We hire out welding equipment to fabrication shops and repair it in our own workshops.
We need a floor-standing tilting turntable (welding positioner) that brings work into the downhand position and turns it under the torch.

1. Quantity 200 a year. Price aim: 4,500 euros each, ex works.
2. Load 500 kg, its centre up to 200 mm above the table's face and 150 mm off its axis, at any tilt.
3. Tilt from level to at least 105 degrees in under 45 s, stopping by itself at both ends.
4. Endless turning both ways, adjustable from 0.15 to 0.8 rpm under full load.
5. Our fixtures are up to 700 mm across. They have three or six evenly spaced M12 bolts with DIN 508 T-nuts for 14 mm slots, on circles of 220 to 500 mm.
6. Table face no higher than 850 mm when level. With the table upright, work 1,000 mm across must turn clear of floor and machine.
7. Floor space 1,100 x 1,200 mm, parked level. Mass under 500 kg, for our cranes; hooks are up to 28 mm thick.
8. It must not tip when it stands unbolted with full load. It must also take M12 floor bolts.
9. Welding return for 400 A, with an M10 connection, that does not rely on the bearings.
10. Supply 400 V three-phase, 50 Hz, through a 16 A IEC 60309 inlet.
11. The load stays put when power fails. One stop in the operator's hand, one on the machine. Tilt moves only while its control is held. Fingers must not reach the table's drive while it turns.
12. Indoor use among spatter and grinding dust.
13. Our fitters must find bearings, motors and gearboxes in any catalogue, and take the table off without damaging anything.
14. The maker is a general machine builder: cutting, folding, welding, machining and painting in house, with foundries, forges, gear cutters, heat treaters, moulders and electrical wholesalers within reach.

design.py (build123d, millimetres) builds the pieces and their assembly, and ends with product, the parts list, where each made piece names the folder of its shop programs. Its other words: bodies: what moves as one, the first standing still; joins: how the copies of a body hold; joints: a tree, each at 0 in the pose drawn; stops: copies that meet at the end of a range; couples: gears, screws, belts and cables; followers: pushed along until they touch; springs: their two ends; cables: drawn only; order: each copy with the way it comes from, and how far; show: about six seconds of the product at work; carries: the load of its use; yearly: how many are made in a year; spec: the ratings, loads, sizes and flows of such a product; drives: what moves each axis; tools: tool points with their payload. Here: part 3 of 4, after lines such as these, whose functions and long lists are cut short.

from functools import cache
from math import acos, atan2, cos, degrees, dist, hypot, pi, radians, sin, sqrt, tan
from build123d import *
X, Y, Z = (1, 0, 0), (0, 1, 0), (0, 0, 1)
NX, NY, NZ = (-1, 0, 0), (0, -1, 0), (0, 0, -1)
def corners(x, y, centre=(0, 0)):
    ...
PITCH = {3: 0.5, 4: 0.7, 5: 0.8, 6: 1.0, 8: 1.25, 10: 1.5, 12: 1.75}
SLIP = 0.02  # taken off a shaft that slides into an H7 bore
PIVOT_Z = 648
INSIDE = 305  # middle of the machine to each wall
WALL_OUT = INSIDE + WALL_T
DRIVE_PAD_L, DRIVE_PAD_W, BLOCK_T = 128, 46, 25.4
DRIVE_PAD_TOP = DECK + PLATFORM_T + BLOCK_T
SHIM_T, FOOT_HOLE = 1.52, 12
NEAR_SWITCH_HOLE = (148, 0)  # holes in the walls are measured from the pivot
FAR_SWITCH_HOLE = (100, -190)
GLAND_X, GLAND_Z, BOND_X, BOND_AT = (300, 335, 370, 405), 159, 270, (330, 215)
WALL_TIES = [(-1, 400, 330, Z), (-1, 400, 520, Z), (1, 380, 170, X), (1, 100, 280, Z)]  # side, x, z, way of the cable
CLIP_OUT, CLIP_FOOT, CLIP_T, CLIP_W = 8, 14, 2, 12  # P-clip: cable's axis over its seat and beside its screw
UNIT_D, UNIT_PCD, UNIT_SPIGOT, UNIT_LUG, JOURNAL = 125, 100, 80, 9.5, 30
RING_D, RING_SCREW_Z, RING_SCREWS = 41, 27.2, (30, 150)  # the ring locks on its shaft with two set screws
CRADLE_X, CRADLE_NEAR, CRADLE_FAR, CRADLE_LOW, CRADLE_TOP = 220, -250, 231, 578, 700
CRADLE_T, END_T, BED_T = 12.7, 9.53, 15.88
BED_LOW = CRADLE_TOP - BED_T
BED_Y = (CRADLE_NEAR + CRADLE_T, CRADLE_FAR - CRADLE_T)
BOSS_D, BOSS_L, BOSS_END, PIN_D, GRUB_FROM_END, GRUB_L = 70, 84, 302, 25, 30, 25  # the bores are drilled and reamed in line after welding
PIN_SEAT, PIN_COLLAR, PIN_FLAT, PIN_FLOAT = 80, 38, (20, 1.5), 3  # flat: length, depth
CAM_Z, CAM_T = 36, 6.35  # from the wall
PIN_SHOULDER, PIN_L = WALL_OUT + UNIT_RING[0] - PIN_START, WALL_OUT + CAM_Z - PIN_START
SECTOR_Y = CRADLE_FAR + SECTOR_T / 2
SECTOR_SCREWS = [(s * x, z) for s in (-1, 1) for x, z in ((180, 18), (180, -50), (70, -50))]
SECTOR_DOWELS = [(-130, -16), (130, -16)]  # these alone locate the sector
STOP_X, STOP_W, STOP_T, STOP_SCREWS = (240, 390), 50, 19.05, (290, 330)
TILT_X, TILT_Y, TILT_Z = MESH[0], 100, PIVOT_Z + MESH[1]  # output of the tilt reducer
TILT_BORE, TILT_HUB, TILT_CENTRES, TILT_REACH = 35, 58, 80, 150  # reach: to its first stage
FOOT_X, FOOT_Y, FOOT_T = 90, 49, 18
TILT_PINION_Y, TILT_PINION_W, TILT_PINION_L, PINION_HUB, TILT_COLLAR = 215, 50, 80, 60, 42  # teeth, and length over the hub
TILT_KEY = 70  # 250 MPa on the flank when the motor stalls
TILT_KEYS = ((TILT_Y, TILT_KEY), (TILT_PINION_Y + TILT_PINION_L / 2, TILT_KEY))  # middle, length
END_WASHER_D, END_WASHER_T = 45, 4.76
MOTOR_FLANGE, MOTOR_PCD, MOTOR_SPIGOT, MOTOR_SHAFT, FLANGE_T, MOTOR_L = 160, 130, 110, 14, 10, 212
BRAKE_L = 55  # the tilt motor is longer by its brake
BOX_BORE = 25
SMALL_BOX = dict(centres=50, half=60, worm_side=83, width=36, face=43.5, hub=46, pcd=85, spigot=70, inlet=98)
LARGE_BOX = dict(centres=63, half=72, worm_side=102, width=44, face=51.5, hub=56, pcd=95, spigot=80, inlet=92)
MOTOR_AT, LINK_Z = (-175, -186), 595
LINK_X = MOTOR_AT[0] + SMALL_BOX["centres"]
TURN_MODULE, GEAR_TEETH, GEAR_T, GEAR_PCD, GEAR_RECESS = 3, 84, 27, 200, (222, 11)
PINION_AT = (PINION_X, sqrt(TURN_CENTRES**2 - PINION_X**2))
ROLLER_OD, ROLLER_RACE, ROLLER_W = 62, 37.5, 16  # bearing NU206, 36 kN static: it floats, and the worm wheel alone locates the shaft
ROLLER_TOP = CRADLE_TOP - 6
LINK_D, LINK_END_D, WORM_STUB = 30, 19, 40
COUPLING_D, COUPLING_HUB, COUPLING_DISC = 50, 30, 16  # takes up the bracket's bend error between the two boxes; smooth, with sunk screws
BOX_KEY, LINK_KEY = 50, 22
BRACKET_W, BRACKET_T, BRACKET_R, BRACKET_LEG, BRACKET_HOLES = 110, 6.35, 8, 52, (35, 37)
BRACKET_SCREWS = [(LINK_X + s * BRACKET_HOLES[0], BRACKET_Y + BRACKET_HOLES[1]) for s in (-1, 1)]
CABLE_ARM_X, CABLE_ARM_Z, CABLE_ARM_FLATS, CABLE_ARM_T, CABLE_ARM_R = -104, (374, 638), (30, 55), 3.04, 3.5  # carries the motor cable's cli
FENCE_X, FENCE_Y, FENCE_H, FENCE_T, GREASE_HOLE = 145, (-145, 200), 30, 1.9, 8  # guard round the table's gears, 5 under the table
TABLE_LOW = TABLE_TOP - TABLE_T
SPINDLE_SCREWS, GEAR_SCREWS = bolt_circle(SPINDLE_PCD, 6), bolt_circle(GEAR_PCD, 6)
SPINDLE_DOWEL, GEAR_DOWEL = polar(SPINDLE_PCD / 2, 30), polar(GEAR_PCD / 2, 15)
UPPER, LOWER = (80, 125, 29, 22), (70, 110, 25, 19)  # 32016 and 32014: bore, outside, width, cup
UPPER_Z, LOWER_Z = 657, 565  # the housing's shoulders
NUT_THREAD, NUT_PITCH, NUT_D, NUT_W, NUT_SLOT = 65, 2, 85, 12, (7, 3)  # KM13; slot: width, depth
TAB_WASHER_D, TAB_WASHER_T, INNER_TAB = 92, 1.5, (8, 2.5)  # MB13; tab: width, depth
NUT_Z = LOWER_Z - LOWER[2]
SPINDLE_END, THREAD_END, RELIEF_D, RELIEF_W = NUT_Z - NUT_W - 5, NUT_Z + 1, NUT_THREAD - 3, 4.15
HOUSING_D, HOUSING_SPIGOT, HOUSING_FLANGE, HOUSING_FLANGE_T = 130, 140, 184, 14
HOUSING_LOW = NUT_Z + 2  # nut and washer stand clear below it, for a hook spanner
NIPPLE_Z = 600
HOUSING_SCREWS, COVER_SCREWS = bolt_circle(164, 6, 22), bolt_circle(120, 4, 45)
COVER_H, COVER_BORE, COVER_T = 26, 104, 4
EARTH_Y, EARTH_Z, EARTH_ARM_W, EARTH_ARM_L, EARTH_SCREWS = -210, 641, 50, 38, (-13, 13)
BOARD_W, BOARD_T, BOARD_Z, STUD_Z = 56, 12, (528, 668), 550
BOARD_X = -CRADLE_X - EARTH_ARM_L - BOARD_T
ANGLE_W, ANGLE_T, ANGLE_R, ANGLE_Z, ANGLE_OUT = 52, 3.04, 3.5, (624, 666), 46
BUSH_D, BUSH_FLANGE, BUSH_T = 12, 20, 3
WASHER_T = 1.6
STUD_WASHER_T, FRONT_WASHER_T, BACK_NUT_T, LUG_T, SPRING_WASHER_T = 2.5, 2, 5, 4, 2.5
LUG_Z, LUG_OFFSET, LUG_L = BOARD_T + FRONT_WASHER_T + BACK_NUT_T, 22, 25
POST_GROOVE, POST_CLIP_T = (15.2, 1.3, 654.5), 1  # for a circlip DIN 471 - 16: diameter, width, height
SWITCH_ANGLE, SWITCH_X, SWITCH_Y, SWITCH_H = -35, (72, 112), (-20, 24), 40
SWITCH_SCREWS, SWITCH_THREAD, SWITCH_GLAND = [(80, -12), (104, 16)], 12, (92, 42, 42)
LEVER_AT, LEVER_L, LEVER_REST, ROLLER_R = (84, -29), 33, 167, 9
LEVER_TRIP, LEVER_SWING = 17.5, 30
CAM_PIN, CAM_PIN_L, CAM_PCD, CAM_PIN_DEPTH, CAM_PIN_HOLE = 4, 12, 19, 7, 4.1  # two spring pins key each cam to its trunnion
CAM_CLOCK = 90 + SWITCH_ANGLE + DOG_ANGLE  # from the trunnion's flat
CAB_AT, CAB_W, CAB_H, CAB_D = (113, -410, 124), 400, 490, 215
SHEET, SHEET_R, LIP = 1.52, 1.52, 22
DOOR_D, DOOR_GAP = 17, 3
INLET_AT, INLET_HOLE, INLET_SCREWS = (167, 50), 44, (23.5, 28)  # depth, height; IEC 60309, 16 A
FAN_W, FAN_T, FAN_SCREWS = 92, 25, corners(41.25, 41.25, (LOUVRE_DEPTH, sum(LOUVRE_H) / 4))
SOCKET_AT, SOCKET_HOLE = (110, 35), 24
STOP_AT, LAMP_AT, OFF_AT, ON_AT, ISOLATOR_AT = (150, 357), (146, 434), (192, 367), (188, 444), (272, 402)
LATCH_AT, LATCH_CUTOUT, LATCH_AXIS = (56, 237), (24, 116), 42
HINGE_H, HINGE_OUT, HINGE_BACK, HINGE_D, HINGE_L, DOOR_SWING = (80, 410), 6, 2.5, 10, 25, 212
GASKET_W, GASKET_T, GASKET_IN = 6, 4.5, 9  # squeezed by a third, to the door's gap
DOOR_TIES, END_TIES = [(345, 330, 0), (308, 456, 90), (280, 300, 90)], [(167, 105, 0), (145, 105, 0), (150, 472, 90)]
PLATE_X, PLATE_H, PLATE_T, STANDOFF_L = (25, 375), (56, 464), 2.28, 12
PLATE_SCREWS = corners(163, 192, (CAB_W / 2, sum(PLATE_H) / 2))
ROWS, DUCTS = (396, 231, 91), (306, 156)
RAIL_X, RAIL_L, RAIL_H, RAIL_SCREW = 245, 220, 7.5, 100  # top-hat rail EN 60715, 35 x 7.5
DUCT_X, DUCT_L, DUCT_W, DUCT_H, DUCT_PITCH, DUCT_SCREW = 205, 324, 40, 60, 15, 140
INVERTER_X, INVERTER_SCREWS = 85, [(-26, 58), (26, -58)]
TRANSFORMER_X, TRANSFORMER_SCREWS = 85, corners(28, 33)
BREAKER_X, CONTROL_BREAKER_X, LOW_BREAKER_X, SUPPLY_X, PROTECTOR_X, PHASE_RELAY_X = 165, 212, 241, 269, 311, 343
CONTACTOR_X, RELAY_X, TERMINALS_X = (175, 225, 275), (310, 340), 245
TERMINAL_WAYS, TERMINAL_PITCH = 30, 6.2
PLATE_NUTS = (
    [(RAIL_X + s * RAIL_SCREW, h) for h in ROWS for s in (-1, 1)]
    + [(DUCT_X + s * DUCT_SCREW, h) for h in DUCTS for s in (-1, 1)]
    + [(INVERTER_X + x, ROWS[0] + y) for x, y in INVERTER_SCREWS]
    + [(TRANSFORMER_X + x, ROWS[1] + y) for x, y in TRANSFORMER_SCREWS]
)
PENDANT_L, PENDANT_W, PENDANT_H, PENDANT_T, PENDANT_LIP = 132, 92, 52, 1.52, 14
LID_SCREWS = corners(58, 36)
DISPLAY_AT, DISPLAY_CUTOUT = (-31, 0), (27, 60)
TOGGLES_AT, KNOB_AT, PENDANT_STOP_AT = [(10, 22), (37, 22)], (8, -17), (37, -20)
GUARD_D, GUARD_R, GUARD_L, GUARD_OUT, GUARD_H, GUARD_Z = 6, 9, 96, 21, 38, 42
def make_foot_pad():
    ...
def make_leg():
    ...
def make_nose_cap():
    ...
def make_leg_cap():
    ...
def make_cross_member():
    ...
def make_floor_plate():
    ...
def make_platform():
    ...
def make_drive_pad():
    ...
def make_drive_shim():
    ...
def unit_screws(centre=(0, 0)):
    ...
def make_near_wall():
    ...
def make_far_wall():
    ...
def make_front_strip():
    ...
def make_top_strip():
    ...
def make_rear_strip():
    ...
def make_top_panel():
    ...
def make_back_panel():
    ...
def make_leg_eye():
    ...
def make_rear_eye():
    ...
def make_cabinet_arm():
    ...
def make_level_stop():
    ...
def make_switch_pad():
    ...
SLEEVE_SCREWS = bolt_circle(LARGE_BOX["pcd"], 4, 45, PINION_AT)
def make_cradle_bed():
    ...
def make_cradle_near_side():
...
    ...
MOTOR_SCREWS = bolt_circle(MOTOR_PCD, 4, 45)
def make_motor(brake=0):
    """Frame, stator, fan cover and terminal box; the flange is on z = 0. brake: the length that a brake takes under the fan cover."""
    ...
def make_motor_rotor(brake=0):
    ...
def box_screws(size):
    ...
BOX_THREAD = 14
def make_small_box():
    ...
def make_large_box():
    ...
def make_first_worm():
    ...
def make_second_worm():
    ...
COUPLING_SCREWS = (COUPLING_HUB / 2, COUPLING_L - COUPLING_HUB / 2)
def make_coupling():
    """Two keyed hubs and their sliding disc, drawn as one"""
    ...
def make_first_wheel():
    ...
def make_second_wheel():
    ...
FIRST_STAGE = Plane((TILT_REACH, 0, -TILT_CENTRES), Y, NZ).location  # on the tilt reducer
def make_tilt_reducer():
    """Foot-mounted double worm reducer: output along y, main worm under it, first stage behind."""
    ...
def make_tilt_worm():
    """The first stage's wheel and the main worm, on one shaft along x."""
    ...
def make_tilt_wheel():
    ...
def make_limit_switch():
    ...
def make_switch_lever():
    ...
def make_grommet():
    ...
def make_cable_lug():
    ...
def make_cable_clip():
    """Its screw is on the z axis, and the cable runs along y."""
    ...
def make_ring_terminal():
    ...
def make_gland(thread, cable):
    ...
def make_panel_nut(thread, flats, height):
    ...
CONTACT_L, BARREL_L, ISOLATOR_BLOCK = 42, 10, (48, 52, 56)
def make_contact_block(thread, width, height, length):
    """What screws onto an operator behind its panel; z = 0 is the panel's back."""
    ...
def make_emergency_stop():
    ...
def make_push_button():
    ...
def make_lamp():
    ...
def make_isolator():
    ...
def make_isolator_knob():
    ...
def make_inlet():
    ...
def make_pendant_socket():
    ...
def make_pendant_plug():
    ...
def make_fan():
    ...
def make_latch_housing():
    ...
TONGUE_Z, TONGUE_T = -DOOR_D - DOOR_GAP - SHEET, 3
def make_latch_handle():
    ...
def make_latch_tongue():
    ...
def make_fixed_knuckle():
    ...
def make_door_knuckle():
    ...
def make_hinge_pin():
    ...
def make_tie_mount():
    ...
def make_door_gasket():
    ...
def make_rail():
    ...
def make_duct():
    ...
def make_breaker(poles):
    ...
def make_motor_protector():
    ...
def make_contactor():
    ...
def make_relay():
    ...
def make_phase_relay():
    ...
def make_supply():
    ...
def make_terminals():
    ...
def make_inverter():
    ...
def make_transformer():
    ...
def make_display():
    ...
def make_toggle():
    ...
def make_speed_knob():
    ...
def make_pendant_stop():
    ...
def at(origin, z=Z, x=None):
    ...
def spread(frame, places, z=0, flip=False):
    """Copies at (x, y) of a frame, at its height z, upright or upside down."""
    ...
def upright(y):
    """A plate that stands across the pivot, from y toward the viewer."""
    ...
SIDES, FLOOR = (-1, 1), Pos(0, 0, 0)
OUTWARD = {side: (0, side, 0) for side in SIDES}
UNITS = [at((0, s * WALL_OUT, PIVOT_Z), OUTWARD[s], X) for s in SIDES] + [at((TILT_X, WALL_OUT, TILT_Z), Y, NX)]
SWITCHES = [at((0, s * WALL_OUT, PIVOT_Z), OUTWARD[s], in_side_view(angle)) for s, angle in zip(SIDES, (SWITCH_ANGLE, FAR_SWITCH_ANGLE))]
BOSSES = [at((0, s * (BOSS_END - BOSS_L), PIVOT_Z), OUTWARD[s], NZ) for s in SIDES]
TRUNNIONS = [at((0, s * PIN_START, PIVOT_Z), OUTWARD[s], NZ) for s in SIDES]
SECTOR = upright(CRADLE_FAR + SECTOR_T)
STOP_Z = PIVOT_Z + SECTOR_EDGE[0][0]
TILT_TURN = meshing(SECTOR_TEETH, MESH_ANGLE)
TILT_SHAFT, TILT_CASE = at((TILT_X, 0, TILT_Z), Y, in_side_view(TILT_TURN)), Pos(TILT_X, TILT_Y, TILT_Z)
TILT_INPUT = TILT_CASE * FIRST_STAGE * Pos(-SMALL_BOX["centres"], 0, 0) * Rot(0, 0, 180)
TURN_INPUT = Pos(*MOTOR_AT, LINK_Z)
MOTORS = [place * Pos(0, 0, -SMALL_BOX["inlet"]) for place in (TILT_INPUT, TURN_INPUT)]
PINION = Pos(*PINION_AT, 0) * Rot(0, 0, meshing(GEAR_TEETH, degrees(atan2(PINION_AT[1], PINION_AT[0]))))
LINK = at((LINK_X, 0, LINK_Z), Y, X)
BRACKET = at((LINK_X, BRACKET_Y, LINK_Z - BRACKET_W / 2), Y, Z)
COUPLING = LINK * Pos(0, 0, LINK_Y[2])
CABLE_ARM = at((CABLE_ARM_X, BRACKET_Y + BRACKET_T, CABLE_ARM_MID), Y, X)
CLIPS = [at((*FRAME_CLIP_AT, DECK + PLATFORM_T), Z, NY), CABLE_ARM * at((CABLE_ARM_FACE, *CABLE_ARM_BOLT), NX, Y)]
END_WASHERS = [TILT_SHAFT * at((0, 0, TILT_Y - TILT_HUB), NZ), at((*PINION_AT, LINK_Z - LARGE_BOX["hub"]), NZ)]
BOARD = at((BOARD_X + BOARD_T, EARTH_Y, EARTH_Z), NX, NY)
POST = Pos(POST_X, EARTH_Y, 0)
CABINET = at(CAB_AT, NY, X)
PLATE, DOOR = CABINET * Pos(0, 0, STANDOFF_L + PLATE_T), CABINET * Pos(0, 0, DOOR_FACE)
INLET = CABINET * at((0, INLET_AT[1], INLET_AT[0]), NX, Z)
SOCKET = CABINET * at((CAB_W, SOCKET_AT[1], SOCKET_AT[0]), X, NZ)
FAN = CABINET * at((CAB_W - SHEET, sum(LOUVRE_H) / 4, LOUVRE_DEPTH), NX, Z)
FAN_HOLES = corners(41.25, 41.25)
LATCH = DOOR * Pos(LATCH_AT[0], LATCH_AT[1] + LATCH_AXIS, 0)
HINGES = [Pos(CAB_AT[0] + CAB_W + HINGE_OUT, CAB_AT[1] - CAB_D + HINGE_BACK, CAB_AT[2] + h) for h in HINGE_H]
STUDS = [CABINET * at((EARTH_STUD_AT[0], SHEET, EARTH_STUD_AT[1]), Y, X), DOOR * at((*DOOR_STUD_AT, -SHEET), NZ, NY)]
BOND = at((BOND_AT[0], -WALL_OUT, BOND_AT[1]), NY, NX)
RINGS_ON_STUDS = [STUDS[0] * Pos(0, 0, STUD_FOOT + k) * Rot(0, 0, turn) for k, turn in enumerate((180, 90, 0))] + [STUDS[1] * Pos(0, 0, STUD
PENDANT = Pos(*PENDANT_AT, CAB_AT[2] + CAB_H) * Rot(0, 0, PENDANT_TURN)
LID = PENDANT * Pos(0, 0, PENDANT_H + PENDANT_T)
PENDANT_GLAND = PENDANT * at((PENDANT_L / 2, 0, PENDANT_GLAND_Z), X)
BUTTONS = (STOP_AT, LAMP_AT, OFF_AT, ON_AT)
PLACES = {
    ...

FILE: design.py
    "Grommet": spread(upright(-INSIDE), [NEAR_SWITCH_HOLE, *((x, GLAND_Z - PIVOT_Z) for x in GLAND_X)]) + spread(upright(WALL_OUT), [FAR_SWITCH_HOLE]),
    "Flange bearing": UNITS,
    "Bearing insert": UNITS,
    "Ring screw": [unit * hole * Pos(0, 0, (JOURNAL - SLIP) / 2 + 6) for unit in UNITS for hole in RING_HOLES],
    "Bearing screw": [p for unit in UNITS for p in spread(unit, unit_screws(), UNIT_LUG)],
    "Limit switch": SWITCHES,
    "Switch lever": [SWITCHES[0] * Pos(*LEVER_AT), SWITCHES[1] * Pos(*LEVER_AT) * Rot(0, 0, -LEVER_TRIP)],
    "Switch screw": [p for switch in SWITCHES for p in spread(switch, SWITCH_SCREWS, BLOCK_T + SWITCH_H)],
    "Tilt reducer": [TILT_CASE],
    "Tilt wheel": [TILT_CASE * Rot(0, -TILT_TURN, 0)],
    "Tilt worm": [TILT_CASE * Pos(0, 0, -TILT_CENTRES)],
    "Tilt input worm": [TILT_INPUT],
    "Foot screw": spread(FLOOR, corners(FOOT_X, FOOT_Y, (TILT_X, TILT_Y)), DRIVE_PAD_TOP + SHIM_T + FOOT_T),
    "Tilt shaft": [TILT_SHAFT],
    "Tilt wheel key": [TILT_SHAFT * Pos(0, 0, TILT_KEYS[0][0])],
    "Tilt pinion key": [TILT_SHAFT * Pos(0, 0, TILT_KEYS[1][0])],
    "Tilt pinion": [TILT_SHAFT * Pos(0, 0, TILT_PINION_Y)],
    "Pinion spacer": [TILT_SHAFT * Pos(0, 0, TILT_PINION_Y + TILT_PINION_L)],
    "End washer": END_WASHERS,
    "End screw": [place * Pos(0, 0, END_WASHER_T) for place in END_WASHERS],
    "Brake motor": MOTORS[:1],
    "Brake motor rotor": MOTORS[:1],
    "Motor": MOTORS[1:],
    "Motor rotor": MOTORS[1:],
    "Motor screw": [p for motor in MOTORS for p in spread(motor, MOTOR_SCREWS, -FLANGE_T, True)],
    "Cradle bed": [Pos(0, 0, BED_LOW)],
    "Cradle near side": [upright(BED_Y[0])],
    "Cradle far side": [upright(CRADLE_FAR)],
    "Cradle end": [at((x, BED_Y[0], CRADLE_LOW), X, Y) for x in (-CRADLE_X, CRADLE_X - END_T)],
    "Gear guard": [at((FENCE_T - FENCE_X, FENCE_Y[0], CRADLE_TOP + FENCE_H / 2), Y, X), at((FENCE_X - FENCE_T, FENCE_Y[1], CRADLE_TOP + FENCE_H / 2), NY, NX)],
    "Pivot boss": BOSSES,
    "Trunnion pin": TRUNNIONS,
    "Set screw": [boss * at((PIN_D / 2 - PIN_FLAT[1] + GRUB_L, 0, BOSS_L - GRUB_FROM_END), X) for boss in BOSSES],
    "Cam pin": [p for pin in TRUNNIONS for p in spread(pin, TRUNNION_HOLES, PIN_L - CAM_PIN_L / 2)],
    "Limit cam": [pin * Pos(0, 0, PIN_L) * Rot(0, 0, CAM_CLOCK) for pin in TRUNNIONS],
    "Cam disc": [unit * Pos(0, 0, CAM_Z + CAM_T) for unit in UNITS[:2]],
    "Cam screw": [unit * Pos(0, 0, CAM_Z + 2 * CAM_T - 0.05) for unit in UNITS[:2]],
    "Sector": [SECTOR],
    "Sector screw": spread(SECTOR, SECTOR_SCREWS, 0, True),
    "Sector dowel": spread(SECTOR, SECTOR_DOWELS, 3),
    "Stop block": [at((s * STOP_X[0], SECTOR_Y, STOP_Z), Z, (s, 0, 0)) for s in SIDES],
    "Stop screw": spread(FLOOR, [(x, CRADLE_FAR + y) for x, y in STOP_TAPS], STOP_Z + STOP_T),
    "Spindle housing": [FLOOR],
    "Housing screw": spread(FLOOR, HOUSING_SCREWS, CRADLE_TOP),
    "Upper cup": [Pos(0, 0, UPPER_Z)],
    "Upper cone": [Pos(0, 0, UPPER_Z)],
    "Lower cup": [at((0, 0, LOWER_Z), NZ)],
    "Lower cone": [at((0, 0, LOWER_Z), NZ)],
    "Sealing ring": [Pos(0, 0, UPPER_Z + UPPER[2])],
    "Grease nipple": [at((HOUSING_D / 2, 0, NIPPLE_Z), X)],
    "Spindle cover": [Pos(0, 0, HOUSING_LOW - COVER_H)],
    "Cover screw": spread(FLOOR, COVER_SCREWS, HOUSING_LOW - COVER_H, True),
    "Table": [Pos(0, 0, TABLE_LOW)],
    "Spindle": [FLOOR],
    "Spindle screw": spread(FLOOR, SPINDLE_SCREWS, FLANGE_Z, True),
    "Spindle dowel": [Pos(*SPINDLE_DOWEL, TABLE_LOW + DOWEL_DEPTH - 25)],
    "Tab washer": [Pos(0, 0, NUT_Z - TAB_WASHER_T)],
    "Lock nut": [Pos(0, 0, NUT_Z - TAB_WASHER_T - NUT_W)],
    "Table gear": [Pos(0, 0, TABLE_LOW - GEAR_T)],
    "Gear screw": spread(FLOOR, GEAR_SCREWS, TABLE_LOW - GEAR_T + GEAR_RECESS[1], True),
    "Gear dowel": [Pos(*GEAR_DOWEL, TABLE_LOW + DOWEL_DEPTH - 25)],
    "Pinion shaft": [PINION],
    "Box key": [PINION * Pos(0, 0, LINK_Z), LINK * Pos(0, 0, LINK_KEYS[0][1])],
    "Link key": [LINK * Pos(0, 0, LINK_KEYS[1][1])],
    "Pinion bearing outer": [Pos(*PINION_AT, ROLLER_TOP - ROLLER_W)],
    "Pinion bearing inner": [Pos(*PINION_AT, ROLLER_TOP - ROLLER_W)],
    "Bearing clip": [Pos(*PINION_AT, ROLLER_TOP)],
    "Reducer sleeve": [Pos(*PINION_AT, 0)],
    "Sleeve screw": spread(FLOOR, SLEEVE_SCREWS, CRADLE_TOP),
    "Large worm box": [at((*PINION_AT, LINK_Z), Y, X)],
    "Second wheel": [PINION * at((0, 0, LINK_Z), Y, X)],
    "Second worm": [LINK * Pos(0, 0, PINION_AT[1])],
    "Link shaft": [LINK],
    "Coupling": [COUPLING],
    "Coupling screw": [COUPLING * at((0, (LINK_END_D - SLIP) / 2 + 16, z), Y) for z in COUPLING_SCREWS],
    "Small worm box": [Pos(LINK_X, MOTOR_AT[1], LINK_Z)],
    "First wheel": [Pos(LINK_X, MOTOR_AT[1], LINK_Z)],
    "First worm": [TURN_INPUT],
    "Drive bracket": [BRACKET],
    "Box screw": spread(BRACKET, [(x, y) for x, y in BRACKET_BOX_SCREWS if y < 0], BRACKET_T),
    "Cable arm": [CABLE_ARM],
    "Arm screw": spread(CABLE_ARM, CABLE_ARM_HOLES, CABLE_ARM_T),
    "Cable clip": CLIPS,
    "Clip screw": [clip * Pos(0, 0, CLIP_T) for clip in CLIPS],
    "Clip nut": [CLIPS[1] * at((0, 0, -CABLE_ARM_T), NZ)],
    "Bracket screw": spread(FLOOR, BRACKET_SCREWS, BED_LOW - BRACKET_T, True),
    "Earth arm": [BOARD * Pos(0, 0, -EARTH_ARM_L)],
    "Earth board": [BOARD],
    "Brush bracket": [at((BOARD_X, EARTH_Y, ANGLE_Z[0]), NX, Z)],
    "Brush tube": [POST * Pos(0, 0, ANGLE_Z[1])],
    "Brush spring": [POST * Pos(0, 0, ANGLE_Z[1])],
    "Earth post": [POST],
    "Post clip": [POST * Pos(0, 0, POST_GROOVE[2]) * Rot(0, 0, 180)],
    "Insulating bush": spread(BOARD, EARTH_TAPS, BOARD_T + ANGLE_T),
    "Brush washer": spread(BOARD, EARTH_TAPS, BOARD_T + ANGLE_T + BUSH_T),
    "Brush screw": spread(BOARD, EARTH_TAPS, BOARD_T + ANGLE_T + BUSH_T + WASHER_T),
    "Stud washer": spread(BOARD, [BOARD_STUD], 0, True),
    "Return stud": spread(BOARD, [BOARD_STUD], -STUD_WASHER_T, True),
    "Front washer": spread(BOARD, [BOARD_STUD], BOARD_T),
    "Back nut": spread(BOARD, [BOARD_STUD], BOARD_T + FRONT_WASHER_T),
    "Cable lug": spread(BOARD, [BOARD_STUD], LUG_Z),
    "Spring washer": spread(BOARD, [BOARD_STUD], LUG_Z + LUG_T),
    "Return nut": spread(BOARD, [BOARD_STUD], LUG_Z + LUG_T + SPRING_WASHER_T),
    "Cabinet shell": [CABINET * Pos(CAB_W / 2, 0, 0)],
    "Cabinet roof": [CABINET * at((CAB_W / 2, CAB_H, 0), NY, Z)],
    "Cabinet floor": [CABINET * at((CAB_W / 2, 0, 0), Y, Z)],
    "Cabinet door": [DOOR * at((CAB_W / 2, CAB_H / 2, 0), NZ, NX)],
    "Door rim": [CABINET * Pos(CAB_W / 2, CAB_H / 2, CAB_D + DOOR_GAP)],
    "Cabinet washer": spread(FLOOR, CABINET_BOLTS, CAB_AT[2] + SHEET),
    "Cabinet screw": spread(FLOOR, CABINET_BOLTS, CAB_AT[2] + SHEET + WASHER_T),
    "Fixed knuckle": HINGES,
    "Door knuckle": HINGES,
    "Hinge pin": [place * Pos(0, 0, HINGE_L + 0.2) for place in HINGES],
    "Tie mount": [DOOR * Pos(u, h, -SHEET) * Rot(180, 0, turn) for u, h, turn in DOOR_TIES]
    + [CABINET * at((CAB_W - SHEET, h, depth), NX, Z) * Rot(0, 0, turn) for depth, h, turn in END_TIES]
    + [at((x, s * INSIDE, z), OUTWARD[-s], Vector(way).cross(Vector(Y))) for s, x, z, way in WALL_TIES],
    "Door gasket": [CABINET * Pos(CAB_W / 2, CAB_H / 2, CAB_D + DOOR_GAP - GASKET_T)],
    "Latch housing": spread(DOOR, [LATCH_AT]),
    "Latch handle": [LATCH],
    "Latch tongue": [LATCH],
    "Tongue screw": [LATCH * at((0, 0, TONGUE_Z - TONGUE_T), NZ)],
    "Emergency stop": spread(DOOR, [STOP_AT]),
    "Stop collar": spread(DOOR, [STOP_AT]),
    "Lamp": spread(DOOR, [LAMP_AT]),
    "Off button": spread(DOOR, [OFF_AT]),
    "On button": spread(DOOR, [ON_AT]),
    "Contact block": spread(DOOR, BUTTONS, -SHEET),
    "Isolator": spread(DOOR, [ISOLATOR_AT]),
    "Isolator knob": spread(DOOR, [ISOLATOR_AT]),
    "Isolator block": spread(DOOR, [ISOLATOR_AT], -SHEET),
    "Inlet": [INLET],
    "Inlet screw": spread(INLET, corners(*INLET_SCREWS), 5),
    "Inlet nut": spread(INLET, corners(*INLET_SCREWS), -SHEET, True),
    "Pendant socket": [SOCKET],
    "Socket nut": [SOCKET * at((0, 0, -SHEET), NZ)],
    "Pendant plug": [SOCKET],
    "Fan": [FAN],
    "Fan screw": spread(FAN, FAN_HOLES, -SHEET, True),
    "Fan nut": spread(FAN, FAN_HOLES, FAN_T),
    "Gland": spread(CABINET, BACK_GLANDS, 0, True),
    "Gland nut": spread(CABINET, BACK_GLANDS, SHEET),
    "Earth stud": STUDS,
    "Ring terminal": RINGS_ON_STUDS,
    "Earth nut": [stud * Pos(0, 0, STUD_FOOT + rings) for stud, rings in zip(STUDS, (3, 1))],
    "Earth screw": [BOND * Pos(0, 0, 1)],
    "Standoff": spread(CABINET, PLATE_SCREWS),
    "Mounting plate": [CABINET * Pos(0, 0, STANDOFF_L)],
    "Plate nut": spread(PLATE, PLATE_NUTS, -PLATE_T, True),
    "Plate screw": spread(PLATE, PLATE_SCREWS),
    "Rail": spread(PLATE, [(RAIL_X, h) for h in ROWS]),
    "Duct": spread(PLATE, [(DUCT_X, h) for h in DUCTS]),

    "Device screw": spread(PLATE, PLATE_NUTS[:6], 1) + spread(PLATE, PLATE_NUTS[6:10], 1.5) + spread(PLATE, PLATE_NUTS[10:12], 3) + spread(PLATE,
        PLATE_NUTS[12:], 2),
    "Inverter": spread(PLATE, [(INVERTER_X, ROWS[0])]),
    "Transformer": spread(PLATE, [(TRANSFORMER_X, ROWS[1])]),
    "Main breaker": spread(PLATE, [(BREAKER_X, ROWS[0])]),
    "Control breaker": spread(PLATE, [(CONTROL_BREAKER_X, ROWS[0])]),
    "Low voltage breaker": spread(PLATE, [(LOW_BREAKER_X, ROWS[0])]),
    "Motor protector": spread(PLATE, [(PROTECTOR_X, ROWS[0])]),
    "Phase relay": spread(PLATE, [(PHASE_RELAY_X, ROWS[0])]),
    "Power supply": spread(PLATE, [(SUPPLY_X, ROWS[0])]),
    "Contactor": spread(PLATE, [(x, ROWS[1]) for x in CONTACTOR_X]),
    "Relay": spread(PLATE, [(x, ROWS[1]) for x in RELAY_X]),
    "Terminal strip": spread(PLATE, [(TERMINALS_X, ROWS[2])]),
    "Pendant box": [PENDANT],
    "Pendant guard": [PENDANT * Rot(0, 0, turn) * Pos(0, PENDANT_W / 2, GUARD_Z) for turn in (0, 180)],
    "Clinch nut": spread(PENDANT, LID_SCREWS, PENDANT_H - PENDANT_T, True),
    "Pendant gland": [PENDANT_GLAND],
    "Pendant gland nut": [PENDANT_GLAND * at((0, 0, -PENDANT_T), NZ)],
    "Pendant lid": [LID * Pos(0, 0, -PENDANT_T)],
    "Lid screw": spread(LID, LID_SCREWS),
    "Display": spread(LID, [DISPLAY_AT]),
    "Toggle": spread(LID, TOGGLES_AT),
    "Toggle block": spread(LID, TOGGLES_AT, -PENDANT_T),
    "Speed knob": spread(LID, [KNOB_AT]),
    "Potentiometer": spread(LID, [KNOB_AT], -PENDANT_T),
    "Pendant stop": spread(LID, [PENDANT_STOP_AT]),
    "Pendant collar": spread(LID, [PENDANT_STOP_AT]),
    "Pendant stop block": spread(LID, [PENDANT_STOP_AT], -PENDANT_T),
}


def placed(name, piece):
    return [place * piece for place in PLACES[name]]


if __name__ == "__main__":
    assembly = Compound(children=[
        *placed("Foot pad", make_foot_pad()),  # Foot pad
        *placed("Leg", make_leg()),  # Leg
        *placed("Nose cap", make_nose_cap()),  # Nose cap
        *placed("Leg cap", make_leg_cap()),  # Leg cap
        *placed("Cross member", make_cross_member()),  # Cross member
        *placed("Floor plate", make_floor_plate()),  # Floor plate
        *placed("Platform", make_platform()),  # Platform
        *placed("Drive pad", make_drive_pad()),  # Drive pad
        *placed("Drive shim", make_drive_shim()),  # Drive shim
        *placed("Near wall", make_near_wall()),  # Near wall
        *placed("Far wall", make_far_wall()),  # Far wall
        *placed("Front strip", make_front_strip()),  # Front strip
        *placed("Top strip", make_top_strip()),  # Top strip
        *placed("Rear strip", make_rear_strip()),  # Rear strip
        *placed("Top panel", make_top_panel()),  # Top panel
        *placed("Back panel", make_back_panel()),  # Back panel
        *placed("Leg eye", make_leg_eye()),  # Leg eye
        *placed("Rear eye", make_rear_eye()),  # Rear eye
        *placed("Cabinet arm", make_cabinet_arm()),  # Cabinet arm
        *placed("Level stop", make_level_stop()),  # Level stop
        *placed("Switch pad", make_switch_pad()),  # Switch pad
        *placed("Back screw", make_hex_bolt(6, 10)),  # Back screw
        *placed("Grommet", make_grommet()),  # Grommet
        *placed("Flange bearing", make_unit_housing()),  # Flange bearing
        *placed("Bearing insert", make_unit_insert()),  # Bearing insert
        *placed("Ring screw", make_set_screw(6, 6)),  # Ring screw
        *placed("Bearing screw", make_hex_bolt(10, 20)),  # Bearing screw
        *placed("Limit switch", make_limit_switch()),  # Limit switch
        *placed("Switch lever", make_switch_lever()),  # Switch lever
        *placed("Switch screw", make_cap_screw(4, 50)),  # Switch screw
        *placed("Tilt reducer", make_tilt_reducer()),  # Tilt reducer
        *placed("Tilt wheel", make_tilt_wheel()),  # Tilt wheel
        *placed("Tilt worm", make_tilt_worm()),  # Tilt worm
        *placed("Tilt input worm", make_first_worm()),  # Tilt input worm
        *placed("Foot screw", make_hex_bolt(10, 35)),  # Foot screw
        *placed("Tilt shaft", make_tilt_shaft()),  # Tilt shaft
        *placed("Tilt wheel key", make_key(TILT_BORE, TILT_KEY)),  # Tilt wheel key
        *placed("Tilt pinion key", make_key(TILT_BORE, TILT_KEY)),  # Tilt pinion key
        *placed("Tilt pinion", make_tilt_pinion()),  # Tilt pinion
        *placed("Pinion spacer", make_pinion_spacer()),  # Pinion spacer
        *placed("End washer", make_end_washer()),  # End washer
        *placed("End screw", make_hex_bolt(8, 20)),  # End screw
        *placed("Brake motor", make_motor(BRAKE_L)),  # Brake motor
        *placed("Brake motor rotor", make_motor_rotor(BRAKE_L)),  # Brake motor rotor
        *placed("Motor", make_motor()),  # Motor
        *placed("Motor rotor", make_motor_rotor()),  # Motor rotor
        *placed("Motor screw", make_hex_bolt(8, 20)),  # Motor screw
        *placed("Cradle bed", make_cradle_bed()),  # Cradle bed
        *placed("Cradle near side", make_cradle_near_side()),  # Cradle near side
        *placed("Cradle far side", make_cradle_far_side()),  # Cradle far side
        *placed("Cradle end", make_cradle_end()),  # Cradle end
        *placed("Gear guard", make_gear_guard()),  # Gear guard
        *placed("Pivot boss", make_pivot_boss()),  # Pivot boss
        *placed("Trunnion pin", make_trunnion_pin()),  # Trunnion pin
        *placed("Set screw", make_set_screw(10, GRUB_L)),  # Set screw
        *placed("Cam pin", make_ring(CAM_PIN, CAM_PIN - 1.6, 0, CAM_PIN_L)),  # Cam pin
        *placed("Limit cam", make_limit_cam()),  # Limit cam
        *placed("Cam disc", make_cam_disc()),  # Cam disc
        *placed("Cam screw", make_cam_screw()),  # Cam screw
        *placed("Sector", make_sector()),  # Sector
        *placed("Sector screw", make_hex_bolt(10, 30)),  # Sector screw
        *placed("Sector dowel", make_dowel(28)),  # Sector dowel
        *placed("Stop block", make_stop_block()),  # Stop block
        *placed("Stop screw", make_cap_screw(10, 35)),  # Stop screw
        *placed("Spindle housing", make_spindle_housing()),  # Spindle housing
        *placed("Housing screw", make_hex_bolt(10, 30)),  # Housing screw
        *placed("Upper cup", make_cup(UPPER)),  # Upper cup
        *placed("Upper cone", make_cone(UPPER)),  # Upper cone
        *placed("Lower cup", make_cup(LOWER)),  # Lower cup
        *placed("Lower cone", make_cone(LOWER)),  # Lower cone
        *placed("Sealing ring", make_sealing_ring()),  # Sealing ring
        *placed("Grease nipple", make_grease_nipple()),  # Grease nipple
        *placed("Spindle cover", make_spindle_cover()),  # Spindle cover
        *placed("Cover screw", make_cap_screw(5, 35)),  # Cover screw
        *placed("Table", make_table()),  # Table
        *placed("Spindle", make_spindle()),  # Spindle
        *placed("Spindle screw", make_cap_screw(12, 30)),  # Spindle screw
        *placed("Spindle dowel", make_dowel(24)),  # Spindle dowel
        *placed("Tab washer", make_tab_washer()),  # Tab washer
        *placed("Lock nut", make_lock_nut()),  # Lock nut
        *placed("Table gear", make_table_gear()),  # Table gear
        *placed("Gear screw", make_cap_screw(10, 30)),  # Gear screw
        *placed("Gear dowel", make_dowel(24)),  # Gear dowel
        *placed("Pinion shaft", make_pinion_shaft()),  # Pinion shaft
        *placed("Box key", make_key(BOX_BORE, BOX_KEY)),  # Box key
        *placed("Link key", make_key(LINK_END_D, LINK_KEY)),  # Link key
        *placed("Pinion bearing outer", make_ring(ROLLER_OD, ROLLER_RACE + 0.05, 0, ROLLER_W)),  # Pinion bearing outer
        *placed("Pinion bearing inner", make_ring(ROLLER_RACE, JOURNAL, 0, ROLLER_W)),  # Pinion bearing inner
        *placed("Bearing clip", make_bearing_clip()),  # Bearing clip
        *placed("Reducer sleeve", make_reducer_sleeve()),  # Reducer sleeve
        *placed("Sleeve screw", make_hex_bolt(8, 65)),  # Sleeve screw
        *placed("Large worm box", make_large_box()),  # Large worm box
        *placed("Second wheel", make_second_wheel()),  # Second wheel
        *placed("Second worm", make_second_worm()),  # Second worm
        *placed("Link shaft", make_link_shaft()),  # Link shaft
        *placed("Coupling", make_coupling()),  # Coupling
        *placed("Coupling screw", make_set_screw(6, 16)),  # Coupling screw
        *placed("Small worm box", make_small_box()),  # Small worm box
        *placed("First wheel", make_first_wheel()),  # First wheel
        *placed("First worm", make_first_worm()),  # First worm
        *placed("Drive bracket", make_drive_bracket()),  # Drive bracket
        *placed("Box screw", make_hex_bolt(8, 16)),  # Box screw
        *placed("Cable arm", make_cable_arm()),  # Cable arm
        *placed("Arm screw", make_hex_bolt(8, 20)),  # Arm screw
        *placed("Cable clip", make_cable_clip()),  # Cable clip
        *placed("Clip screw", make_hex_bolt(6, 12)),  # Clip screw
        *placed("Clip nut", make_nut(6)),  # Clip nut
        *placed("Bracket screw", make_hex_bolt(8, 20)),  # Bracket screw
        *placed("Earth arm", make_earth_arm()),  # Earth arm
        *placed("Earth board", make_earth_board()),  # Earth board
        *placed("Brush bracket", make_brush_bracket()),  # Brush bracket
        *placed("Brush tube", make_brush_tube()),  # Brush tube
        *placed("Brush spring", make_brush_spring()),  # Brush spring
        *placed("Earth post", make_earth_post()),  # Earth post
        *placed("Post clip", make_post_clip()),  # Post clip
        *placed("Insulating bush", make_insulating_bush()),  # Insulating bush
        *placed("Brush washer", make_ring(16, 8.4, 0, WASHER_T)),  # Brush washer
        *placed("Brush screw", make_cap_screw(8, 30)),  # Brush screw
        *placed("Stud washer", make_ring(30, 10.5, 0, STUD_WASHER_T)),  # Stud washer
        *placed("Return stud", make_hex_bolt(10, 45)),  # Return stud
        *placed("Front washer", make_ring(20, 10.5, 0, FRONT_WASHER_T)),  # Front washer
        *placed("Back nut", make_nut(10, BACK_NUT_T)),  # Back nut
        *placed("Cable lug", make_cable_lug()),  # Cable lug
        *placed("Spring washer", make_ring(23, 10.5, 0, SPRING_WASHER_T)),  # Spring washer
        *placed("Return nut", make_nut(10)),  # Return nut
        *placed("Cabinet shell", make_cabinet_shell()),  # Cabinet shell
        *placed("Cabinet roof", make_cabinet_roof()),  # Cabinet roof
        *placed("Cabinet floor", make_cabinet_floor()),  # Cabinet floor
        *placed("Cabinet door", make_cabinet_door()),  # Cabinet door
        *placed("Door rim", make_door_rim()),  # Door rim
        *placed("Cabinet washer", make_ring(16, 8.4, 0, WASHER_T)),  # Cabinet washer
        *placed("Cabinet screw", make_hex_bolt(8, 16)),  # Cabinet screw
        *placed("Fixed knuckle", make_fixed_knuckle()),  # Fixed knuckle
        *placed("Door knuckle", make_door_knuckle()),  # Door knuckle
        *placed("Hinge pin", make_hinge_pin()),  # Hinge pin
        *placed("Tie mount", make_tie_mount()),  # Tie mount
        *placed("Door gasket", make_door_gasket()),  # Door gasket
        *placed("Latch housing", make_latch_housing()),  # Latch housing
        *placed("Latch handle", make_latch_handle()),  # Latch handle
        *placed("Latch tongue", make_latch_tongue()),  # Latch tongue
        *placed("Tongue screw", make_pan_screw(4, 8)),  # Tongue screw
        *placed("Emergency stop", make_emergency_stop()),  # Emergency stop
        *placed("Stop collar", make_ring(58, 22.2, 0, 1.2)),  # Stop collar
        *placed("Lamp", make_lamp()),  # Lamp
        *placed("Off button", make_push_button()),  # Off button
        *placed("On button", make_push_button()),  # On button
        *placed("Contact block", make_contact_block(22, 28, 36, CONTACT_L)),  # Contact block
        *placed("Isolator", make_isolator()),  # Isolator
        *placed("Isolator knob", make_isolator_knob()),  # Isolator knob
        *placed("Isolator block", make_contact_block(22, *ISOLATOR_BLOCK)),  # Isolator block
        *placed("Inlet", make_inlet()),  # Inlet
        *placed("Inlet screw", make_pan_screw(4, 12)),  # Inlet screw
        *placed("Inlet nut", make_nut(4)),  # Inlet nut
        *placed("Pendant socket", make_pendant_socket()),  # Pendant socket
        *placed("Socket nut", make_panel_nut(SOCKET_HOLE, 29, 4)),  # Socket nut
        *placed("Pendant plug", make_pendant_plug()),  # Pendant plug
        *placed("Fan", make_fan()),  # Fan
        *placed("Fan screw", make_pan_screw(4, 35)),  # Fan screw
        *placed("Fan nut", make_nut(4)),  # Fan nut
        *placed("Gland", make_gland(16, 10)),  # Gland
        *placed("Gland nut", make_panel_nut(16, 20, 5)),  # Gland nut
        *placed("Earth stud", make_earth_stud()),  # Earth stud
        *placed("Ring terminal", make_ring_terminal()),  # Ring terminal
        *placed("Earth nut", make_nut(6)),  # Earth nut
        *placed("Earth screw", make_hex_bolt(6, 10)),  # Earth screw
        *placed("Standoff", make_ring(STANDOFF_HOLE, 6, 0, STANDOFF_L)),  # Standoff
        *placed("Mounting plate", make_mounting_plate()),  # Mounting plate
        *placed("Plate nut", make_clinch_nut(4, 7.9, 2)),  # Plate nut
        *placed("Plate screw", make_hex_bolt(6, 10)),  # Plate screw
        *placed("Rail", make_rail()),  # Rail
        *placed("Duct", make_duct()),  # Duct
        *placed("Device screw", make_pan_screw(4, 8)),  # Device screw
        *placed("Inverter", make_inverter()),  # Inverter
        *placed("Transformer", make_transformer()),  # Transformer
        *placed("Main breaker", make_breaker(3)),  # Main breaker
        *placed("Control breaker", make_breaker(2)),  # Control breaker
        *placed("Low voltage breaker", make_breaker(1)),  # Low voltage breaker
        *placed("Motor protector", make_motor_protector()),  # Motor protector
        *placed("Phase relay", make_phase_relay()),  # Phase relay
        *placed("Power supply", make_supply()),  # Power supply
        *placed("Contactor", make_contactor()),  # Contactor
        *placed("Relay", make_relay()),  # Relay
        *placed("Terminal strip", make_terminals()),  # Terminal strip
        *placed("Pendant box", make_pendant_box()),  # Pendant box
        *placed("Pendant guard", make_pendant_guard()),  # Pendant guard
        *placed("Clinch nut", make_clinch_nut(3, 6.3, 1.5)),  # Clinch nut
        *placed("Pendant gland", make_gland(12, 7)),  # Pendant gland
        *placed("Pendant gland nut", make_panel_nut(12, 15, 4)),  # Pendant gland nut
        *placed("Pendant lid", make_pendant_lid()),  # Pendant lid
        *placed("Lid screw", make_pan_screw(3, 6)),  # Lid screw
        *placed("Display", make_display()),  # Display
        *placed("Toggle", make_toggle()),  # Toggle
        *placed("Toggle block", make_contact_block(6, 16, 14, 22)),  # Toggle block
        *placed("Speed knob", make_speed_knob()),  # Speed knob
        *placed("Potentiometer", make_contact_block(9, 22, 22, 26)),  # Potentiometer
        *placed("Pendant stop", make_pendant_stop()),  # Pendant stop
        *placed("Pendant collar", make_ring(30, 16.2, 0, 1)),  # Pendant collar
        *placed("Pendant stop block", make_contact_block(16, 20, 20, 28)),  # Pendant stop block
    ])


# ================================================================ the product
BLUE, GREY, BLACK = "#0b74e0 paint", "#cfd3c2 paint", "#26272a plastic"
S235, DC01, C45, ALLOY = "mild steel S235", "steel DC01", "steel C45", "alloy steel 42CrMo4"


def each(*names):
    """All copies of these pieces; a name with a number is that copy."""
    return [copy for name in names for copy in ([f"{name}-{k + 1}" for k in range(len(PLACES[name]))] if name in PLACES else [name])]


def some(name, first, last):
    return each(name)[first - 1 : last]


def spot(frame, x=0, y=0, z=0):
    return tuple(round(v, 3) for v in (frame * Pos(x, y, z)).position)


def made(material, finish, *names):
    return {name: {"folder": name.lower().replace(" ", "_"), "material": material, "finish": finish} for name in names}


def unit(name, finish, material, grams, *threads):
    return {"bought": name, "finish": finish, "material": material, "grams": grams, **({"threads": list(threads)} if threads else {})}


def thread(male, d, pitch, a, b):
    ends = [p if isinstance(p, tuple) else (0, 0, p) for p in (a, b)]
    return {"male": male, "d": d, "pitch": pitch, "from": ends[0], "to": ends[1]}


def box_threads(size):
    return [thread(False, 8, PITCH[8], (x, s * size["face"], z), (x, s * (size["face"] - BOX_THREAD), z)) for x, z in box_screws(size) for s in SIDES]


def flange_threads(frame):
    ends = lambda x, y: [tuple((frame * Pos(x - SMALL_BOX["centres"], y, z - SMALL_BOX["inlet"])).position) for z in (0, FLANGE_T)]
    return [thread(False, 8, PITCH[8], *ends(x, y)) for x, y in MOTOR_SCREWS]


def operator(name, finish, grams, d=22):
    return unit(name, finish, "PC", grams, thread(True, d, 1, 0, -BARREL_L))


def contacts(name, grams, d=22):
    return unit(name, BLACK, "PA6", grams, thread(False, d, 1, 0, -BARREL_L))


MOTOR = "three-phase induction motor 71 B5, 400 V 250 W, 1400 rpm"
BRAKE_MOTOR = "three-phase induction motor 71 B5 with spring-applied 4 N m brake, 400 V 370 W, 1400 rpm"
TILT_REDUCER = "foot-mounted double worm reducer, centres 50 and 80, 7.5:1 x 40:1, hollow output 35"
SMALL_REDUCER, LARGE_REDUCER = "worm reducer, centres 50, 7.5:1, for a 71 B5 motor", "worm reducer, centres 63, 40:1, input shaft 19"
FLANGE_UNIT, SWITCH = "flange bearing unit UCFC206", "limit switch with adjustable roller lever, opens at 15 to 20 degrees, 250 V 5 A"
FLUSH_LATCH, ISOLATOR = "flush cabinet latch with swing handle", "rotary isolator switch, 3 poles, 400 V 20 A"
STANDARD = {
    "ISO4017 M6x10": ["Back screw", "Plate screw", "Earth screw"], "ISO4017 M8x16": ["Box screw", "Cabinet screw"],
    "ISO4017 M8x20": ["End screw", "Motor screw", "Bracket screw", "Arm screw"],
    "ISO4017 M6x12": ["Clip screw"], "ISO4017 M8x65": ["Sleeve screw"],
    "ISO4017 M10x20": ["Bearing screw"], "ISO4017 M10x30": ["Sector screw", "Housing screw"], "ISO4017 M10x35": ["Foot screw"],
    "ISO4762 M4x50": ["Switch screw"], "ISO4762 M5x35": ["Cover screw"], "ISO4762 M8x30": ["Brush screw"], "ISO4762 M10x35": ["Stop screw"],
    "ISO4762 M10x30": ["Gear screw"], "ISO4762 M12x30": ["Spindle screw"], "ISO10642 M6x25": ["Cam screw"], "ISO4026 M10x25": ["Set screw"],
    "ISO4026 M6x6": ["Ring screw"], "ISO4026 M6x16": ["Coupling screw"],
    "ISO7045 M3x6": ["Lid screw"], "ISO7045 M4x8": ["Device screw", "Tongue screw"], "ISO7045 M4x12": ["Inlet screw"], "ISO7045 M4x35": ["Fan screw"],
    "ISO4032 M4": ["Inlet nut", "Fan nut"], "ISO4032 M6": ["Earth nut", "Clip nut"],
    "ISO2338 10x24": ["Spindle dowel", "Gear dowel"], "ISO2338 10x28": ["Sector dowel"],
    "ISO7089 M8": ["Brush washer", "Cabinet washer"],
    "CLINCH M3": ["Clinch nut"], "CLINCH M4": ["Plate nut"], "STANDOFF M6x12": ["Standoff"],
}
FRAME_WELDMENT = ["Foot pad", "Leg", "Nose cap", "Leg cap", "Cross member", "Floor plate", "Platform", "Drive pad", "Near wall", "Far wall", "Front strip",
    "Top strip", "Rear strip", "Top panel", "Leg eye", "Rear eye", "Cabinet arm", "Level stop", "Switch pad"]
CRADLE_WELDMENT = ["Cradle bed", "Cradle near side", "Cradle far side", "Cradle end", "Gear guard", "Pivot boss", "Earth arm"]

PIECES = {
    **made(S235, BLUE, *FRAME_WELDMENT, *CRADLE_WELDMENT, "Drive bracket", "Cable arm", "Spindle cover", "Spindle housing", "Reducer sleeve"),
    **made(DC01, BLUE, "Back panel"),
    **made(C45, BLUE, "Sector"),
    **made(ALLOY, BLUE, "Stop block"),
    **made(C45, "blackened steel", "Table gear", "Spindle", "Link shaft", "Pinion spacer"),
    **made(ALLOY, "blackened steel", "Trunnion pin", "Tilt pinion", "Tilt shaft", "Pinion shaft"),
    **made(S235, "blackened steel", "Limit cam", "Cam disc", "End washer", "Brush bracket", "Brush tube"),
    **made(S235, "#a39b52 steel", "Table"),  # bare under a film of rust-preventive oil, as it carries the welding current
    **made("phenolic laminate", "#a5533c plastic", "Earth board"),
    **made("phenolic laminate", "#efeedd plastic", "Insulating bush"),
    **made("copper", "copper", "Earth post"),
    **made("stainless steel 304", "stainless steel", "Brush spring"),
    **made(DC01, GREY, "Cabinet shell", "Cabinet roof", "Cabinet floor", "Cabinet door", "Door rim", "Pendant box"),
    **made(S235, GREY, "Pendant guard"),
    **made("stainless steel 304", "stainless steel", "Pendant lid", "Drive shim"),
    **made("galvanised steel DX51D", "zinc steel", "Mounting plate"),
    **{name: {"bought": size} for size, names in STANDARD.items() for name in names},
    "Earth stud": unit("weld stud M6 x 16", "copper", S235, 4, thread(True, 6, PITCH[6], STUD_FOOT, STUD_L)),
    "Stud washer": unit("large washer 10.5 x 30 x 2.5", "brass", "brass", 13),
    "Return stud": {"bought": "ISO4017 M10x45", "finish": "brass", "material": "brass"},
    "Front washer": {"bought": "ISO7089 M10", "finish": "brass", "material": "brass"},
    "Back nut": {"bought": "ISO4035 M10", "finish": "brass", "material": "brass"},
    "Spring washer": unit("conical spring washer DIN 6796, M10", "blackened steel", "steel", 6),
    "Post clip": {**unit("circlip DIN 471 16 x 1", "blackened steel", "spring steel", 1), "flexible": True},
    "Cam pin": unit("spring pin ISO 8752 4 x 12", "blackened steel", "spring steel", 1),
    "Return nut": {"bought": "ISO4032 M10", "finish": "brass", "material": "brass"},
    "Tilt wheel key": unit("parallel key DIN 6885 A 10 x 8 x 70", "steel", C45, 42),
    "Tilt pinion key": unit("parallel key DIN 6885 A 10 x 8 x 70", "steel", C45, 42),
    "Box key": unit("parallel key DIN 6885 A 8 x 7 x 50", "steel", C45, 21),
    "Link key": unit("parallel key DIN 6885 A 6 x 6 x 22", "steel", C45, 6),
    "Lock nut": unit("lock nut KM13, M65 x 2", "steel", C45, 210, thread(False, NUT_THREAD, NUT_PITCH, 0, NUT_W)),
    "Tab washer": unit("lock washer MB13", "steel", "steel", 29),
    "Grease nipple": unit("grease nipple DIN 71412 A, M6", "zinc steel", "steel", 3, thread(True, 6, PITCH[6], 0, -NIPPLE_THREAD)),
    "Coupling": unit("Oldham coupling, bores 19, 30 N m, for 2 mm and 1 degree of misalignment", "steel", "steel", 850,
        *(thread(False, 6, PITCH[6], (0, LINK_END_D / 2, z), (0, COUPLING_D / 2, z)) for z in COUPLING_SCREWS)),
    "Flange bearing": unit(FLANGE_UNIT, BLUE, "cast iron", 950),
    "Bearing insert": unit(FLANGE_UNIT, "steel", "steel", 320,
        *(thread(False, 6, PITCH[6], spot(hole, z=JOURNAL / 2), spot(hole, z=RING_D / 2)) for hole in RING_HOLES)),
    "Upper cup": unit("tapered roller bearing 32016", "steel", "steel", 430),
    "Upper cone": unit("tapered roller bearing 32016", "steel", "steel", 850),
    "Lower cup": unit("tapered roller bearing 32014", "steel", "steel", 290),
    "Lower cone": unit("tapered roller bearing 32014", "steel", "steel", 560),
    "Pinion bearing outer": unit("cylindrical roller bearing NU206", "steel", "steel", 150),
    "Pinion bearing inner": unit("cylindrical roller bearing NU206", "steel", "steel", 50),
    "Bearing clip": {**unit("circlip DIN 472 62 x 2", "blackened steel", "spring steel", 11), "flexible": True},
    "Sealing ring": unit("sheet steel grease ring (Nilos) for 32016 X", "zinc steel", "steel", 32),
    "Brake motor": unit(BRAKE_MOTOR, BLUE, "aluminium", 6400),
    "Brake motor rotor": unit(BRAKE_MOTOR, "steel", "steel", 2100),
    "Motor": unit(MOTOR, BLUE, "aluminium", 4600),
    "Motor rotor": unit(MOTOR, "steel", "steel", 1900),
    "Tilt reducer": unit(TILT_REDUCER, BLUE, "cast iron", 18000, *flange_threads(FIRST_STAGE)),
    "Tilt wheel": unit(TILT_REDUCER, "bronze", "bronze", 3400),
    "Tilt worm": unit(TILT_REDUCER, "steel", "steel", 2600),
    "Tilt input worm": unit(TILT_REDUCER, "steel", "steel", 450),
    "Small worm box": unit(SMALL_REDUCER, BLUE, "aluminium", 2200, *box_threads(SMALL_BOX), *flange_threads(FLOOR)),
    "First wheel": unit(SMALL_REDUCER, "bronze", "bronze", 1000),
    "First worm": unit(SMALL_REDUCER, "steel", "steel", 450),
    "Large worm box": unit(LARGE_REDUCER, BLUE, "aluminium", 3800, *box_threads(LARGE_BOX)),
    "Second wheel": unit(LARGE_REDUCER, "bronze", "bronze", 1700),
    "Second worm": unit(LARGE_REDUCER, "steel", "steel", 650),
    "Limit switch": unit(SWITCH, "#9a9c9c plastic", "zinc", 140),
    "Switch lever": unit(SWITCH, BLACK, "steel", 20),
    "Grommet": unit("rubber grommet for a 16 mm hole", "black rubber", "rubber", 3),
    "Cable lug": unit("right-angle crimp lug 70 mm2, M10, with shrink sleeve", BLACK, "copper", 45),
    "Cable clip": unit("rubber-lined cable clamp (P-clip) DIN 3016 for 10 mm, M6", "zinc steel", "steel", 8),
    "Ring terminal": unit("ring terminal 2.5 to 6 mm2, M6", "brass", "copper", 2),
    "Gland": unit("cable gland M16 for 5 to 10 mm", BLACK, "PA6", 9, thread(True, 16, 1.5, 0, -8)),
    "Gland nut": unit("gland nut M16", BLACK, "PA6", 2, thread(False, 16, 1.5, 0, 5)),
    "Pendant gland": unit("cable gland M12 for 3 to 7 mm", BLACK, "PA6", 5, thread(True, 12, 1.5, 0, -8)),
    "Pendant gland nut": unit("gland nut M12", BLACK, "PA6", 1, thread(False, 12, 1.5, 0, 4)),
    "Fixed knuckle": unit("weld-on hinge knuckle 10 x 25, bore 5", GREY, S235, 18),
    "Door knuckle": unit("weld-on hinge knuckle 10 x 25, bore 5.1", GREY, S235, 18),
    "Hinge pin": unit("grooved pin with round head 5 x 45", "zinc steel", "steel", 8),
    "Tie mount": unit("adhesive mount 20 x 20 with its tie", "#eeeeea plastic", "PA6", 2),
    "Door gasket": unit("self-adhesive EPDM sponge strip 6 x 4.5", "black rubber", "foam", 7),
    "Latch housing": unit(FLUSH_LATCH, BLACK, "PA6", 60),
    "Latch handle": unit(FLUSH_LATCH, BLACK, "zinc", 45, thread(False, 4, PITCH[4], TONGUE_Z - TONGUE_T + 0.2, TONGUE_Z + 8)),
    "Latch tongue": unit("latch tongue 44 mm", "zinc steel", "steel", 20),
    "Emergency stop": operator("emergency stop mushroom 22 mm, latching", "#e5342f plastic", 25),
    "Stop collar": unit("stop collar 58 mm", "#f2d81c plastic", "PC", 3),
    "Lamp": operator("indicator lens 22 mm", "#17a884 plastic", 12),
    "Off button": operator("push button 22 mm, red", "#d8453f plastic", 18),
    "On button": operator("push button 22 mm, green", "chrome", 18),
    "Contact block": contacts("contact or lamp block with fixing collar, 24 V", 30),
    "Isolator": operator(ISOLATOR, "#f5bd16 plastic", 45),
    "Isolator knob": unit(ISOLATOR, "#e5342f plastic", "PA6", 15),
    "Isolator block": contacts("isolator contact block, 3 poles, 400 V 20 A", 120),
    "Inlet": unit("appliance inlet IEC 60309, 400 V 16 A, 4 pins", "#e2333f plastic", "PA6", 130),
    "Pendant socket": unit("round socket, 14 pins", "zinc steel", "zinc", 30, thread(True, SOCKET_HOLE, 1, 0, -16), thread(True, 22, 1, 4, 14)),
    "Socket nut": unit("panel nut M24 x 1", "zinc steel", "brass", 8, thread(False, SOCKET_HOLE, 1, 0, 4)),
    "Pendant plug": unit("round plug, 14 pins, keyed", "zinc steel", "zinc", 45, thread(False, 22, 1, 4, 14)),
    "Fan": unit("fan 92 x 25, 24 V 4 W", BLACK, "PBT-GF30", 110),
    "Rail": unit("top-hat rail 35 x 7.5, 220 long", "zinc steel", "steel", 75),
    "Duct": unit("slotted wiring duct 40 x 60, 324 long", "#a9acad plastic", "PVC", 80),
    "Inverter": unit("frequency inverter 400 V 400 W, 1.5 A", "#3a3c40 plastic", "PC-ABS V0", 1100),
    "Transformer": unit("control transformer 400 V to 24 V, 63 VA", "#3a3c40 paint", "steel", 1700),
    "Main breaker": unit("circuit breaker C10, 3 poles, 400 V", "#eeeeea plastic", "PA6 V0", 330),
    "Control breaker": unit("circuit breaker C2, 2 poles, 400 V", "#eeeeea plastic", "PA6 V0", 220),
    "Low voltage breaker": unit("circuit breaker C3, 1 pole, 24 V", "#eeeeea plastic", "PA6 V0", 110),
    "Motor protector": unit("motor-protective circuit breaker, 1 to 1.6 A, 400 V", "#e2e2dc plastic", "PA6 V0", 260),
    "Phase relay": unit("phase sequence and phase loss relay, 400 V", "#e2e2dc plastic", "PA6 V0", 80),
    "Power supply": unit("rail power supply, 24 V AC to 12 V DC, 15 W", "#b9bcbf plastic", "PC V0", 110),
    "Contactor": unit("contactor, 4 poles, 400 V 25 A, coil 24 V, with 1 NC contact", "#e2e2dc plastic", "PA6 V0", 380),
    "Relay": unit("relay on a rail socket, coil 24 V", "#d9963c plastic", "PC V0", 70),
    "Terminal strip": unit(f"rail terminal strip, {TERMINAL_WAYS} ways, 2.5 mm2", "#8d9092 plastic", "PA6 V0", 210),
    "Display": unit("digital panel meter 12 V", "#2a2022 plastic", "ABS", 35),
    "Toggle": operator("toggle lever with boot, centre off", BLACK, 6, 6),
    "Toggle block": contacts("toggle switch block, 2 contacts, 24 V", 9, 6),
    "Speed knob": operator("ten-turn dial knob", "#c9c9c6 plastic", 10, 9),
    "Potentiometer": contacts("potentiometer 10 kOhm, ten turns", 20, 9),
    "Pendant stop": operator("emergency stop mushroom 16 mm, latching", "#ee4b45 plastic", 8, 16),
    "Pendant collar": unit("stop collar 30 mm", "#f2d81c plastic", "PC", 1),
    "Pendant stop block": contacts("contact block 16 mm, normally closed, 24 V", 10, 16),
}
PIECES["Spindle"]["threads"] = [thread(True, NUT_THREAD, NUT_PITCH, SPINDLE_END, THREAD_END)]

BODIES = {
    "frame": each("Leg"),
    "cradle": each(
        *CRADLE_WELDMENT, "Trunnion pin", "Set screw", "Bearing insert-1", "Bearing insert-2", *some("Ring screw", 1, 4), "Cam pin", "Limit cam", "Cam disc",
        "Cam screw", "Sector", "Sector screw", "Sector dowel", "Stop block", "Stop screw", "Spindle housing", "Housing screw", "Upper cup", "Lower cup",
        "Grease nipple", "Spindle cover", "Cover screw", "Reducer sleeve", "Sleeve screw", "Pinion bearing outer", "Bearing clip",
        "Large worm box", "Small worm box",
        "Drive bracket", "Box screw", "Bracket screw", "Cable arm", "Arm screw", "Cable clip-2", "Clip screw-2", "Clip nut", "Motor", *some("Motor screw", 5, 8),
        "Earth board", "Brush bracket", "Brush tube", "Brush spring", "Insulating bush", "Brush washer", "Brush screw", "Stud washer", "Return stud",
        "Front washer", "Back nut", "Cable lug", "Spring washer", "Return nut",
    ),
    "table": each("Table", "Spindle", "Spindle screw", "Spindle dowel", "Table gear", "Gear screw", "Gear dowel", "Sealing ring", "Upper cone", "Lower cone",
        "Tab washer", "Lock nut"),
    "tilt pinion": each("Tilt shaft", "Tilt pinion", "Tilt wheel", "Tilt wheel key", "Tilt pinion key", "Pinion spacer", "Bearing insert-3",
        *some("Ring screw", 5, 6), "End washer-1", "End screw-1"),
    "tilt worm": each("Tilt worm"),
    "tilt rotor": each("Brake motor rotor", "Tilt input worm"),
    "table pinion": each("Pinion shaft", "Second wheel", "Box key-1", "Pinion bearing inner", "End washer-2", "End screw-2"),
    "link": each("Link shaft", "Second worm", "First wheel", "Box key-2", "Link key", "Coupling", "Coupling screw"),
    "table rotor": each("Motor rotor", "First worm"),
    "earth post": each("Earth post", "Post clip"),
    "level lever": ["Switch lever-1"],
    "end lever": ["Switch lever-2"],
    "door": each(
        "Cabinet door", "Door rim", "Door knuckle", *some("Tie mount", 1, 3), "Door gasket", "Latch housing", "Emergency stop", "Stop collar", "Lamp",
        "Off button", "On button", "Contact block",
        "Isolator", "Isolator knob", "Isolator block", "Earth stud-2", "Ring terminal-4", "Earth nut-2",
    ),
    "latch": each("Latch handle", "Latch tongue", "Tongue screw"),
}


def joined(how, first, *others):
    return [[a, b, how] for a in each(first) for b in each(*others)]


def welded_side(k, wall):
    """MIG fillets on one side of the frame."""
    leg, strips = f"Leg-{k}", [f"{name} strip-{k}" for name in ("Front", "Top", "Rear")]
    return [
        *joined("weld", leg, f"Foot pad-{k}", f"Foot pad-{k + 2}", f"Nose cap-{k}", f"Leg cap-{k}", f"Leg eye-{k}", "Cross member", wall, strips[0], strips[2]),
        *joined("weld", wall, *strips, f"Rear eye-{k}", f"Switch pad-{k}"),
        *joined("weld", "Top panel", strips[1]),
        *joined("weld", f"Rear eye-{k}", strips[2]),
    ]


# Screws on the drives and the cradle are 8.8 or better, and are set with thread locker.
RAIL_DEVICES = (["Main breaker", "Control breaker", "Low voltage breaker", "Power supply", "Motor protector", "Phase relay"], ["Contactor", "Relay"],
    ["Terminal strip"])
